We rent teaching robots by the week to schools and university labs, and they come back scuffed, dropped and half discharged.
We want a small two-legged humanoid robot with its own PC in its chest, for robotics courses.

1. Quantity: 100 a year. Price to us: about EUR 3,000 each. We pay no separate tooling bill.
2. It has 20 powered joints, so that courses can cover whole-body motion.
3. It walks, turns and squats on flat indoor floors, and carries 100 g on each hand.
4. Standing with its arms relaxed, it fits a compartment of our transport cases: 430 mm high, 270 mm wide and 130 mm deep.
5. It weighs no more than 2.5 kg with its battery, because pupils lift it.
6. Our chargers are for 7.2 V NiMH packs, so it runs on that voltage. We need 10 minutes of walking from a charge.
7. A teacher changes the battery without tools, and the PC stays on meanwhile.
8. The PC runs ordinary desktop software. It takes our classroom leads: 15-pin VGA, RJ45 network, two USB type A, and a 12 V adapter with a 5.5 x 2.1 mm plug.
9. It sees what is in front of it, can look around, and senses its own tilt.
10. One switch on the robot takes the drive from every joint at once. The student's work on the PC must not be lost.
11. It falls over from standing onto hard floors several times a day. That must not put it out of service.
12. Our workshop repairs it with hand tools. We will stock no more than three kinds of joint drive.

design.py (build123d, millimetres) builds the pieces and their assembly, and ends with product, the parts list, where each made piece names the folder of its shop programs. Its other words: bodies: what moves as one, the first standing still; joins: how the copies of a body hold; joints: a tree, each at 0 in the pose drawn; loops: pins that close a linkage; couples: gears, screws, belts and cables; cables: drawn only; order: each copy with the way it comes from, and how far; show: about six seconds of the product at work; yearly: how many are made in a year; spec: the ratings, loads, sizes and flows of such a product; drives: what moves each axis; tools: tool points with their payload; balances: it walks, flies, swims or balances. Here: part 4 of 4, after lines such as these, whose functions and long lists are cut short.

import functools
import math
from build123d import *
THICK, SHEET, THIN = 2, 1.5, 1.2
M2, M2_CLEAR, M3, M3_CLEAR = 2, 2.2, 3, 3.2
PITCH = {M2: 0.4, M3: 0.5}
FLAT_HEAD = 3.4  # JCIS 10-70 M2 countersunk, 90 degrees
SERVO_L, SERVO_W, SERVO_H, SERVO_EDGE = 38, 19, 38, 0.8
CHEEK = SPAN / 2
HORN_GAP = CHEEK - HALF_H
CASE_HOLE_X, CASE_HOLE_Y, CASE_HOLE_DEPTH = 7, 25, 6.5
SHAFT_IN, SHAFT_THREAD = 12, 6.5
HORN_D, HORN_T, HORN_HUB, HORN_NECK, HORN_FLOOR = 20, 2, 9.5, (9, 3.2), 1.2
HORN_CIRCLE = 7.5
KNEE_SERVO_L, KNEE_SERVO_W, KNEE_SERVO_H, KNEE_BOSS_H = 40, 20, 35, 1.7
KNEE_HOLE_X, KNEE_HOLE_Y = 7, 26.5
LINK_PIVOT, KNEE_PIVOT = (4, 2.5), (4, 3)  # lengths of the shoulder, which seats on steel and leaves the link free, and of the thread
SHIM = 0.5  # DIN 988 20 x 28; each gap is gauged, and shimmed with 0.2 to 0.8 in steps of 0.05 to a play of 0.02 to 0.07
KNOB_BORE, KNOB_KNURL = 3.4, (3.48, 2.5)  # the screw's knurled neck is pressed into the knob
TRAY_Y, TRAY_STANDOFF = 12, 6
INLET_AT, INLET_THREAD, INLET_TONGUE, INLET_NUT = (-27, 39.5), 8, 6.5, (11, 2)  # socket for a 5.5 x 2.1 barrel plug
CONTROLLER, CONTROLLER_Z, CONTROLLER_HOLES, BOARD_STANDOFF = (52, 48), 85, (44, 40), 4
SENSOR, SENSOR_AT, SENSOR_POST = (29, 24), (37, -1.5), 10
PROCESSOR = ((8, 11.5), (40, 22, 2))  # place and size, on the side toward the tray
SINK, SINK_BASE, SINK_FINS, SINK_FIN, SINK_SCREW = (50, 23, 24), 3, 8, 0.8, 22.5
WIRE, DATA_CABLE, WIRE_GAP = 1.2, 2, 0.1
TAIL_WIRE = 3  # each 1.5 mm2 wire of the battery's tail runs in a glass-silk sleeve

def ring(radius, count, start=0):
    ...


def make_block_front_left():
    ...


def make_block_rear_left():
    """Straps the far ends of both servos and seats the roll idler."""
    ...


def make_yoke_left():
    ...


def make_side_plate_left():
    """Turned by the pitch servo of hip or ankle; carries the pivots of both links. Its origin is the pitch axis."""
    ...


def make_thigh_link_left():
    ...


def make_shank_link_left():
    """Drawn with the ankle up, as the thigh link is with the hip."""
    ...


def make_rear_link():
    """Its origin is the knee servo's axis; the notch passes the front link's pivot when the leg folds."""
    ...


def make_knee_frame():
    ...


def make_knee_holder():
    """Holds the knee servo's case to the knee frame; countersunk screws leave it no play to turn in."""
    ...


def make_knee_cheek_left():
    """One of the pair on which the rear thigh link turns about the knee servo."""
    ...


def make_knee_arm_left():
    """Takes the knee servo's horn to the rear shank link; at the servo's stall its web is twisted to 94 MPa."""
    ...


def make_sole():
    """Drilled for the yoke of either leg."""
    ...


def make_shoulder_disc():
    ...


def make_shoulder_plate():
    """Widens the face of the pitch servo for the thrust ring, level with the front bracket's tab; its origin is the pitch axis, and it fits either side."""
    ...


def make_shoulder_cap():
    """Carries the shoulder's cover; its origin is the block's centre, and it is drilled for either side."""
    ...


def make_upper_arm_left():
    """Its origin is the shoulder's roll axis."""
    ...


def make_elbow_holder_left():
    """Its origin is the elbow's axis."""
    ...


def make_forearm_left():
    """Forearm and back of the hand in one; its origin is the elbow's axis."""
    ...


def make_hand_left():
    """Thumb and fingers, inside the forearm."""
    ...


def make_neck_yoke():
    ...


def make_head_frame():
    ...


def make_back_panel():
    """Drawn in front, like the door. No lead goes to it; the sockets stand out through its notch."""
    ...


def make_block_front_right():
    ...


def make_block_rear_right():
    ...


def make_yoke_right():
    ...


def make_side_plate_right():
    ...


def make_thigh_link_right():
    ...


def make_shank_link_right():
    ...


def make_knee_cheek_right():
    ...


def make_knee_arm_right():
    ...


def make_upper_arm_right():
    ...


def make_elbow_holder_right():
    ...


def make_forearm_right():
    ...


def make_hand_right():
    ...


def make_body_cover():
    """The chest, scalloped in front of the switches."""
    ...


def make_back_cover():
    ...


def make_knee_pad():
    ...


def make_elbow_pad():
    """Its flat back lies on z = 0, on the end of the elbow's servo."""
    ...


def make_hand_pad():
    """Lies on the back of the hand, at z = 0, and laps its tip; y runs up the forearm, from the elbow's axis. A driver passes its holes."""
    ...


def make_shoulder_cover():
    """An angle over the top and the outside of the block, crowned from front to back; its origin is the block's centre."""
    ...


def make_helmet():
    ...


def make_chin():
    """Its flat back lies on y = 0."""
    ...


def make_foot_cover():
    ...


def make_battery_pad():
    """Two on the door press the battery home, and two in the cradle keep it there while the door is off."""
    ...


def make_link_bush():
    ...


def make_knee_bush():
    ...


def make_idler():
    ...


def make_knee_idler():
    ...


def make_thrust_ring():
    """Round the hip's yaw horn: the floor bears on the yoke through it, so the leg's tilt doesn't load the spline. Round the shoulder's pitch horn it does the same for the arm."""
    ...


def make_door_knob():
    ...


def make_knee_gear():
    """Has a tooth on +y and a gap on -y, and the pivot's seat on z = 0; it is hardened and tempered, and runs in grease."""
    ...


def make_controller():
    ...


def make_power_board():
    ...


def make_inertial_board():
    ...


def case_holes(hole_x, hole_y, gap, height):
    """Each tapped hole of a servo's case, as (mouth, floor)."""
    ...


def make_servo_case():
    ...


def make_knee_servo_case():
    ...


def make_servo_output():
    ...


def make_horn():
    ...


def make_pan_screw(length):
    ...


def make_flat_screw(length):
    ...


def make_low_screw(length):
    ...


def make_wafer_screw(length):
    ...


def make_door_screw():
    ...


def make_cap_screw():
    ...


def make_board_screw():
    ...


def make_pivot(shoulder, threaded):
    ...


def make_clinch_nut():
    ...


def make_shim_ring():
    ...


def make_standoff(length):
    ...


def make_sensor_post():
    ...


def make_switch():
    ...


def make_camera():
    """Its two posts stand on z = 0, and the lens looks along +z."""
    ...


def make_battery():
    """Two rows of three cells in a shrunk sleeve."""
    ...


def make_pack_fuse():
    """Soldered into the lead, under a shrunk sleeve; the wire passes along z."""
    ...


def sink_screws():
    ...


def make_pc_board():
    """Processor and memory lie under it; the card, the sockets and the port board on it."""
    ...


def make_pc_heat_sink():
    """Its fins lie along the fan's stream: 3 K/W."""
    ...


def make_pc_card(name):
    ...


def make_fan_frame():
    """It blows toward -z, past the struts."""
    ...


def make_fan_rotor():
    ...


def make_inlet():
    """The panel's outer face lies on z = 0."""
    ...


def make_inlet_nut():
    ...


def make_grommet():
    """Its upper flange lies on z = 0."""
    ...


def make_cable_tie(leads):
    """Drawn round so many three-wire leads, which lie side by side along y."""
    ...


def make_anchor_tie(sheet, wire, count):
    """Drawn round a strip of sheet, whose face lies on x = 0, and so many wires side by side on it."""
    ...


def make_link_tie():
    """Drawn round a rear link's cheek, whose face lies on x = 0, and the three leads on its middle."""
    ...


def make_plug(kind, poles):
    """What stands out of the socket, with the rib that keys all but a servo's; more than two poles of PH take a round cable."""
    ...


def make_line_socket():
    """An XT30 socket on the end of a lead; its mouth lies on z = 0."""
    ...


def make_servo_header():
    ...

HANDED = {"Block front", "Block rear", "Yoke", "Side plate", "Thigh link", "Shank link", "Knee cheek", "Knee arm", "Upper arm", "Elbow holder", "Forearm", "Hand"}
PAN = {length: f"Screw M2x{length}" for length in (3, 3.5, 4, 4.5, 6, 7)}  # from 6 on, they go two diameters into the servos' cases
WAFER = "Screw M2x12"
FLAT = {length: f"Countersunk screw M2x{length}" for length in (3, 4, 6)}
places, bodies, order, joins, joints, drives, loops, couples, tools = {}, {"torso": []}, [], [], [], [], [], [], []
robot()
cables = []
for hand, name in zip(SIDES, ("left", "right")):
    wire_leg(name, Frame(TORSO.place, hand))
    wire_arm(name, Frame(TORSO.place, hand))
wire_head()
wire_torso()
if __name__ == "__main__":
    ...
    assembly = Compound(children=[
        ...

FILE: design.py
        *[place * make_back_panel() for place in places["Back panel"]],  # Back panel
        *[place * make_shoulder_disc() for place in places["Shoulder disc"]],  # Shoulder disc
        *[place * make_shoulder_plate() for place in places["Shoulder plate"]],  # Shoulder plate
        *[place * make_shoulder_cap() for place in places["Shoulder cap"]],  # Shoulder cap
        *[place * make_neck_yoke() for place in places["Neck yoke"]],  # Neck yoke
        *[place * make_head_frame() for place in places["Head frame"]],  # Head frame
        *[place * make_rear_link() for place in places["Rear link"]],  # Rear link
        *[place * make_knee_frame() for place in places["Knee frame"]],  # Knee frame
        *[place * make_knee_holder() for place in places["Knee holder"]],  # Knee holder
        *[place * make_sole() for place in places["Sole"]],  # Sole
        *[place * make_block_front_left() for place in places["Block front left"]],  # Block front left
        *[place * make_block_front_right() for place in places["Block front right"]],  # Block front right
        *[place * make_block_rear_left() for place in places["Block rear left"]],  # Block rear left
        *[place * make_block_rear_right() for place in places["Block rear right"]],  # Block rear right
        *[place * make_yoke_left() for place in places["Yoke left"]],  # Yoke left
        *[place * make_yoke_right() for place in places["Yoke right"]],  # Yoke right
        *[place * make_side_plate_left() for place in places["Side plate left"]],  # Side plate left
        *[place * make_side_plate_right() for place in places["Side plate right"]],  # Side plate right
        *[place * make_thigh_link_left() for place in places["Thigh link left"]],  # Thigh link left
        *[place * make_thigh_link_right() for place in places["Thigh link right"]],  # Thigh link right
        *[place * make_shank_link_left() for place in places["Shank link left"]],  # Shank link left
        *[place * make_shank_link_right() for place in places["Shank link right"]],  # Shank link right
        *[place * make_knee_cheek_left() for place in places["Knee cheek left"]],  # Knee cheek left
        *[place * make_knee_cheek_right() for place in places["Knee cheek right"]],  # Knee cheek right
        *[place * make_knee_arm_left() for place in places["Knee arm left"]],  # Knee arm left
        *[place * make_knee_arm_right() for place in places["Knee arm right"]],  # Knee arm right
        *[place * make_upper_arm_left() for place in places["Upper arm left"]],  # Upper arm left
        *[place * make_upper_arm_right() for place in places["Upper arm right"]],  # Upper arm right
        *[place * make_elbow_holder_left() for place in places["Elbow holder left"]],  # Elbow holder left
        *[place * make_elbow_holder_right() for place in places["Elbow holder right"]],  # Elbow holder right
        *[place * make_forearm_left() for place in places["Forearm left"]],  # Forearm left
        *[place * make_forearm_right() for place in places["Forearm right"]],  # Forearm right
        *[place * make_hand_left() for place in places["Hand left"]],  # Hand left
        *[place * make_hand_right() for place in places["Hand right"]],  # Hand right
        *[place * make_helmet() for place in places["Helmet"]],  # Helmet
        *[place * make_chin() for place in places["Chin"]],  # Chin
        *[place * make_body_cover() for place in places["Body cover"]],  # Body cover
        *[place * make_back_cover() for place in places["Back cover"]],  # Back cover
        *[place * make_shoulder_cover() for place in places["Shoulder cover"]],  # Shoulder cover
        *[place * make_knee_pad() for place in places["Knee pad"]],  # Knee pad
        *[place * make_foot_cover() for place in places["Foot cover"]],  # Foot cover
        *[place * make_elbow_pad() for place in places["Elbow pad"]],  # Elbow pad
        *[place * make_hand_pad() for place in places["Hand pad"]],  # Hand pad
        *[place * make_battery_pad() for place in places["Battery pad"]],  # Battery pad
        *[place * make_knee_gear() for place in places["Knee gear"]],  # Knee gear
        *[place * make_link_bush() for place in places["Link bush"]],  # Link bush
        *[place * make_knee_bush() for place in places["Knee bush"]],  # Knee bush
        *[place * make_idler() for place in places["Idler"]],  # Idler
        *[place * make_knee_idler() for place in places["Knee idler"]],  # Knee idler
        *[place * make_thrust_ring() for place in places["Thrust ring"]],  # Thrust ring
        *[place * make_door_knob() for place in places["Door knob"]],  # Door knob
        *[place * make_controller() for place in places["Controller"]],  # Controller
        *[place * make_power_board() for place in places["Power board"]],  # Power board
        *[place * make_inertial_board() for place in places["Inertial board"]],  # Inertial board
        *[place * make_servo_case() for place in places["Servo case"]],  # Servo case
        *[place * make_servo_output() for place in places["Servo output"]],  # Servo output
        *[place * make_horn() for place in places["Horn"]],  # Horn
        *[place * make_knee_servo_case() for place in places["Knee servo case"]],  # Knee servo case
        *[place * make_servo_output() for place in places["Knee servo output"]],  # Knee servo output
        *[place * make_horn() for place in places["Knee horn"]],  # Knee horn
        *[place * make_camera() for place in places["Camera"]],  # Camera
        *[place * make_battery() for place in places["Battery"]],  # Battery
        *[place * make_pack_fuse() for place in places["Pack fuse"]],  # Pack fuse
        *[place * make_switch() for place in places["Switch"]],  # Switch
        *[place * make_pc_board() for place in places["PC board"]],  # PC board
        *[place * make_pc_heat_sink() for place in places["PC heat sink"]],  # PC heat sink
        *[place * make_pc_card("memory") for place in places["PC memory"]],  # PC memory
        *[place * make_pc_card("flash") for place in places["PC flash card"]],  # PC flash card
        *[place * make_fan_frame() for place in places["Fan frame"]],  # Fan frame
        *[place * make_fan_rotor() for place in places["Fan rotor"]],  # Fan rotor
        *[place * make_inlet() for place in places["Supply inlet"]],  # Supply inlet
        *[place * make_inlet_nut() for place in places["Inlet nut"]],  # Inlet nut
        *[place * make_grommet() for place in places["Grommet"]],  # Grommet
        *[place * make_standoff(TRAY_STANDOFF) for place in places["PC standoff"]],  # PC standoff
        *[place * make_standoff(BOARD_STANDOFF) for place in places["Board standoff"]],  # Board standoff
        *[place * make_sensor_post() for place in places["Sensor post"]],  # Sensor post
        *[place * make_servo_header() for place in places["Servo header"]],  # Servo header
        *[place * make_plug("servo", 3) for place in places["Servo plug"]],  # Servo plug
        *[place * make_plug("XT30", 2) for place in places["XT30 plug 2"]],  # XT30 plug 2
        *[place * make_line_socket() for place in places["XT30 socket"]],  # XT30 socket
        *[place * make_plug("XH", 2) for place in places["XH plug 2"]],  # XH plug 2
        *[place * make_plug("XH", 3) for place in places["XH plug 3"]],  # XH plug 3
        *[place * make_plug("XH", 4) for place in places["XH plug 4"]],  # XH plug 4
        *[place * make_plug("PH", 2) for place in places["PH plug 2"]],  # PH plug 2
        *[place * make_plug("PH", 3) for place in places["PH plug 3"]],  # PH plug 3
        *[place * make_plug("PH", 4) for place in places["PH plug 4"]],  # PH plug 4
        *[place * make_plug("PH", 5) for place in places["PH plug 5"]],  # PH plug 5
        *[place * make_plug("PH", 6) for place in places["PH plug 6"]],  # PH plug 6
        *[place * make_cable_tie(5) for place in places["Hip tie"]],  # Hip tie
        *[place * make_anchor_tie(SHEET, WIRE, 3) for place in places["Yoke tie"]],  # Yoke tie
        *[place * make_anchor_tie(THIN, TAIL_WIRE, 2) for place in places["Tail tie"]],  # Tail tie
        *[place * make_link_tie() for place in places["Link tie"]],  # Link tie
        *[place * make_cable_tie(3) for place in places["Leg tie"]],  # Leg tie
        *[place * make_low_screw(6) for place in places["Centre screw"]],  # Centre screw
        *[place * make_door_screw() for place in places["Door screw"]],  # Door screw
        *[place * make_cap_screw() for place in places["Hook screw"]],  # Hook screw
        *[place * make_clinch_nut() for place in places["Clinch nut"]],  # Clinch nut
        *[place * make_shim_ring() for place in places["Shim ring"]],  # Shim ring
        *[place * make_board_screw() for place in places["Board screw"]],  # Board screw
        *[place * make_pivot(*LINK_PIVOT) for place in places["Link pivot"]],  # Link pivot
        *[place * make_pivot(*KNEE_PIVOT) for place in places["Knee pivot"]],  # Knee pivot
        *[place * make_pan_screw(3) for place in places["Screw M2x3"]],  # Screw M2x3
        *[place * make_pan_screw(3.5) for place in places["Screw M2x3.5"]],  # Screw M2x3.5
        *[place * make_pan_screw(4) for place in places["Screw M2x4"]],  # Screw M2x4
        *[place * make_pan_screw(4.5) for place in places["Screw M2x4.5"]],  # Screw M2x4.5
        *[place * make_pan_screw(6) for place in places["Screw M2x6"]],  # Screw M2x6
        *[place * make_pan_screw(7) for place in places["Screw M2x7"]],  # Screw M2x7
        *[place * make_wafer_screw(12) for place in places["Screw M2x12"]],  # Screw M2x12
        *[place * make_flat_screw(3) for place in places["Countersunk screw M2x3"]],  # Countersunk screw M2x3
        *[place * make_flat_screw(4) for place in places["Countersunk screw M2x4"]],  # Countersunk screw M2x4
        *[place * make_flat_screw(6) for place in places["Countersunk screw M2x6"]],  # Countersunk screw M2x6
    ])


def made(material, finish, *names):
    return {name: {"folder": name.lower().replace(" ", "_"), "material": material, "finish": finish} for name in names}


def thread(male, diameter, start, end, pitch=None):
    return {"male": male, "d": diameter, "pitch": pitch or PITCH[diameter], "from": list(start), "to": list(end)}


def bought(name, material, finish, grams, *threads):
    return {"bought": name, "material": material, "finish": finish, "grams": grams, **({"threads": list(threads)} if threads else {})}


def fastener(name, diameter, start, length):
    return {"bought": name, "material": "steel", "finish": "blackened steel", "threads": [thread(True, diameter, (0, 0, -start), (0, 0, -length))]}


def servo_unit(kind, horn_kind, name, grams, finish, horn_finish, taps):
    return {kind + " case": bought(name, "PA6-GF30", finish, grams, *[thread(False, M2, *tap) for tap in taps]),
            kind + " output": bought(name, "steel", "steel", 2, thread(False, M3, (0, 0, 0), (0, 0, -SHAFT_THREAD))),
            horn_kind: bought("round servo horn 20 mm, 25 teeth, aluminium", "aluminium", horn_finish, 1.7, *[thread(False, M2, (*p, 0), (*p, -HORN_T)) for p in ring(HORN_CIRCLE, 8)])}


REST = {joint: 0 for joint in (each["joint"] for each in drives)}


def stance(**angles):
    move = dict(REST)
    for name, angle in angles.items():
        name = name.replace("_", " ")
        move |= {name: angle} if name in REST else dict(zip((f"left {name}", f"right {name}"), angle if isinstance(angle, tuple) else (angle, angle)))
    return move


product = {
    "name": "Biped humanoid robot with a PC in its chest",
    "yearly": 100,
    "pieces": {
        **made("aluminium 5052-H32", "#d6d7d3 anodised aluminium", "Torso side", "Torso side right", "Floor", "Shelf", "Board tray", "Top", "Bulkhead", "Neck strap",
               "Battery cradle", "Chest door", "Back panel", "Shoulder disc", "Shoulder plate", "Shoulder cap", "Neck yoke", "Head frame", "Rear link", "Knee frame", "Knee holder", "Sole",
               *[f"{name} {hand}" for name in sorted(HANDED) for hand in ("left", "right")]),
        **made("foam", "#2c3852 plastic", "Helmet", "Chin", "Body cover", "Back cover", "Shoulder cover", "Knee pad", "Foot cover", "Elbow pad", "Hand pad"),
        **made("foam", "black foam", "Battery pad"),
        **made("steel C45", "blackened steel", "Knee gear"),
        **made("acetal (POM)", "white plastic", "Link bush", "Knee bush", "Door knob"),
        **made("acetal (POM)", "black plastic", "Idler", "Knee idler", "Thrust ring"),
        **made("FR4", "green", "Controller", "Power board", "Inertial board"),
        **servo_unit("Servo", "Horn", "robot servo 38 x 19 x 38, 7.2 V, 0.9 N m, 0.11 s", 42, "black plastic", "#1c1c1e anodised aluminium", case_holes(CASE_HOLE_X, CASE_HOLE_Y, HORN_GAP, SERVO_H)),
        **servo_unit("Knee servo", "Knee horn", "robot servo 40 x 20 x 35, 7.2 V, 2.8 N m, 0.14 s", 66, "#1479b8 paint", "aluminium",
                     case_holes(KNEE_HOLE_X, KNEE_HOLE_Y, CHEEK - KNEE_SERVO_H / 2, KNEE_SERVO_H)),
        "Camera": bought("USB camera module 5 V, 1.3 megapixels", "FR4", "black plastic", 6),
        "Battery": bought("NiMH battery pack 7.2 V 2000 mAh, six 4/5 FA power cells of 8 milliohm, with a 70 C thermal cut-out", "steel", "#30343a plastic", 245),
        "Pack fuse": bought("ceramic cartridge fuse 5 x 20, 20 A, wired in, in a shrunk sleeve", "steel", "black plastic", 1.5),
        "Switch": bought("miniature snap-in latching push switch, hole 9, 30 V 0.5 A", "PA6", "black plastic", 1.5),
        "PC board": bought("Pico-ITX computer board 100 x 72, 5 V 8 W, Atom 1.6 GHz, with its VGA and LAN port board", "FR4", "#17402a plastic", 80),
        "PC heat sink": bought("finned heat sink 50 x 23 x 24, with thermal pad", "aluminium", "black paint", 27,
                               *[thread(False, M2, (*p, 0), (*p, -PROCESSOR[1][2] - SINK_BASE)) for p in sink_screws()]),
        **{name: bought("axial fan 25 x 25 x 10, 5 V 0.5 W, 4 m3/h", "PBT-GF30", "black plastic", grams) for name, grams in (("Fan frame", 4.6), ("Fan rotor", 3.2))},
        "Supply inlet": {"bought": "JACK 5.5x2.1"},
        "Inlet nut": bought("thin panel nut M8 x 1, hexagon 11, 2 thick, brass", "brass", "nickel", 0.9, thread(False, INLET_THREAD, (0, 0, 0), (0, 0, INLET_NUT[1]), 1)),
        "Grommet": {"bought": "rubber grommet for a 10 mm hole, 10 x 7, 1.5 mm panel", "material": "rubber", "finish": "black rubber"},
        "PC memory": bought("SO-DIMM memory module, 1 GB", "FR4", "green plastic", 8),
        "PC flash card": bought("CompactFlash card, 8 GB", "ABS", "dark grey plastic", 10),
        "PC standoff": {"bought": f"STANDOFF M3x{TRAY_STANDOFF}"},
        "Board standoff": {"bought": f"STANDOFF M3x{BOARD_STANDOFF}"},
        "Sensor post": bought("male-female hexagon standoff M2 x 10 + 3, 4 across flats, brass", "brass", "brass", 1.1,
                              thread(True, M2, (0, 0, 0), (0, 0, -3)), thread(False, M2, (0, 0, SENSOR_POST), (0, 0, SENSOR_POST - 4))),
        "Servo header": {"bought": "low-profile pin header, 3 poles, 2.54 pitch, base 1.5, 3 A", "material": "brass", "finish": "black plastic", "grams": 0.15},
        "Servo plug": {"bought": "servo plug, 3 poles, 2.54 pitch, 3 A", "material": "PA6", "finish": "black plastic"},
        "XT30 plug 2": {"bought": "plug XT30U, 15 A, 30 A peak", "material": "PA6", "finish": "yellow plastic"},
        "XT30 socket": {"bought": "cable socket XT30U, 15 A, 30 A peak", "material": "PA6", "finish": "yellow plastic"},
        **{f"XH plug {poles}": {"bought": f"plug JST XH, {poles} poles, 3 A", "material": "PA6", "finish": "white plastic"} for poles in (2, 3, 4)},
        **{f"PH plug {poles}": {"bought": f"plug JST PH, {poles} poles, 2 A", "material": "PA6", "finish": "white plastic"} for poles in (2, 3, 4, 5, 6)},
        **{name: {"bought": "cable tie 2.5 x 100", "material": "PA6", "finish": "white plastic"} for name in ("Hip tie", "Link tie")},
        **{name: {"bought": "cable tie 2.5 x 60", "material": "PA6", "finish": "white plastic"} for name in ("Leg tie", "Yoke tie", "Tail tie")},
        "Centre screw": fastener("low-head screw M3 x 6, cross recess, olive zinc, locking patch", M3, 0, 6) | {"finish": "#6e6850 steel"},
        "Door screw": fastener("low-head screw M3 x 8, cross recess, knurled neck 3.5 x 2.5", M3, KNOB_KNURL[1], 8),
        "Hook screw": {"bought": "ISO4762 M2x3"},
        WAFER: fastener("wafer head screw M2 x 12, head 5.5 x 0.8, locking patch", M2, 0, 12),

        "Clinch nut": {"bought": "CLINCH M3"},
        "Shim ring": bought(f"shim ring 20 x 28 x {SHIM}, steel, DIN 988, chosen at assembly from 0.1, 0.15, 0.2, 0.25, 0.3 and 0.5", "steel strip, cold rolled", "steel", 1.2),
        "Board screw": {"bought": "ISO7045 M3x5"},
        **{name: fastener(f"low-head shoulder screw M3 x {size[1]}, shoulder 4 f9 x {size[0]}, locking patch", M3, size[0], sum(size)) for name, size in (("Link pivot", LINK_PIVOT), ("Knee pivot", KNEE_PIVOT))},
        **{name: fastener(f"precision pan head screw JCIS 10-70 type 1 M2 x {length}, locking patch", M2, 0, length) for length, name in PAN.items()},
        **{name: fastener(f"precision countersunk screw JCIS 10-70 M2 x {length}, locking patch", M2, (FLAT_HEAD - M2) / 2, length) for length, name in FLAT.items()},
    },
    "bodies": bodies,
    "joins": joins,
    "joints": joints,
    "loops": loops,
    "couples": couples,  # each knee has a gear pair on both sides, and the outer one is named
    "drives": drives,
    "tools": tools,
    "balances": True,
    # Rails
    #   Battery, 7.2 V, 2 Ah, 0.07 ohm with its fuse and leads. Walking, with the PC's 1.5 A, it stands at 6.5 V, and its cells lose 4.3 W (14 K in
    #     a charge); with all twenty servos stalled it falls to 5.4 V and gives them 24 A. It is changed through the chest door and charged outside.
    #     A 20 A fuse in its own lead clears a short (100 A) in the XT30 behind the door or in the tail: two sleeved 1.5 mm2 wires, tied to the
    #     cradle and soldered into the power board. Lasting overloads are left to the smaller fuses beyond.
    #   Supply, 12 V, 1.5 A, from a mains adapter: the inlet under the back feeds the PC alone, at the desk and while the battery is changed.
    #   Servos, 7.2 V, 8 A walking and 24 A for a moment: 15 A blade fuse, two soft-starting MOSFETs (0.9 W at 24 A), XT30 and 1.5 mm2 lead
    #     to the controller, where each limb has a resettable fuse: 5 A a leg, 2.6 A an arm and the head.
    #     The right switch is the stop: it opens the MOSFETs, and all twenty drives go slack while the PC runs on. So does a battery
    #     that stays under 5.4 V for some seconds. The rail comes on from 6.4 V, and at once when the stop is released; the battery has 7.1 V under the PC.
    #   PC, fan and USB sockets, 5 V, 3 A: a buck-boost converter, behind its own 5 A fuse and a diode from each source. It holds 5 V down to
    #     2.9 V from the battery. The left switch enables it, and it stops when the battery stays under 5.3 V for some seconds.
    #     The USB sockets share a 1.1 A resettable fuse, and each has a TVS array on its data lines and its 5 V.
    #   Logic, 3.3 V, 0.1 A: the controller's regulator, from the servo rail or from the PC's USB; a supervisor holds the processor in reset for 350 ms.
    # Loads and inputs
    #   Each servo has its own driver and potentiometer, and no brake; a three-wire 0.33 mm2 lead (3 A; it stalls at 1.5 A, a knee at 2.8 A)
    #     runs to a header of the controller: arms and legs to the side columns, the head to the top row. Each pulse goes through 1 kilohm.
    #   The controller measures the battery, by the monitor lead, and the servo rail: it stops the pulses at the stop, and when the battery's mean
    #     over two seconds falls to 6.0 V (1.11 V a cell off load, if it is walking) sits the robot down and has the PC shut down.
    #   Inertial board: I2C and 3.3 V from the controller. Camera and fan: from the PC. Controller: USB and RS-232 to the PC.
    "cables": cables,
    "order": order,
    "show": [
        {"move": stance(head_pan=45, head_tilt=-15, shoulder_roll=(70, 10), elbow=(40, 0)), "seconds": 1},
        {"move": stance(head_pan=-45, head_tilt=15, shoulder_pitch=80, shoulder_roll=15, elbow=-45, knee=45), "seconds": 1.2},
        {"move": stance(shoulder_pitch=50, shoulder_roll=10, knee=18), "seconds": 0.6},
        {"move": stance(knee=(38, 18), hip_pitch=(18, -4), ankle_pitch=(-18, 4), hip_roll=(6, -6), ankle_roll=(-6, 6), shoulder_pitch=(-30, 30)), "seconds": 0.8},
        {"move": stance(knee=18, hip_pitch=(14, -14), ankle_pitch=(-14, 14), shoulder_pitch=(-35, 35)), "seconds": 0.6},
        {"move": stance(knee=(18, 38), hip_pitch=(-4, 18), ankle_pitch=(4, -18), hip_roll=(-6, 6), ankle_roll=(6, -6), hip_yaw=(0, 12), shoulder_pitch=(30, -30)), "seconds": 0.8},
        {"move": stance(knee=18, hip_pitch=(-14, 14), ankle_pitch=(14, -14), hip_yaw=15, head_pan=-20, shoulder_pitch=(35, -35)), "seconds": 0.6},
        {"move": stance(), "seconds": 1},
    ],
    "spec": {"size": [None, 115, 390], "grams": 2320, "volts": 7.2},
}
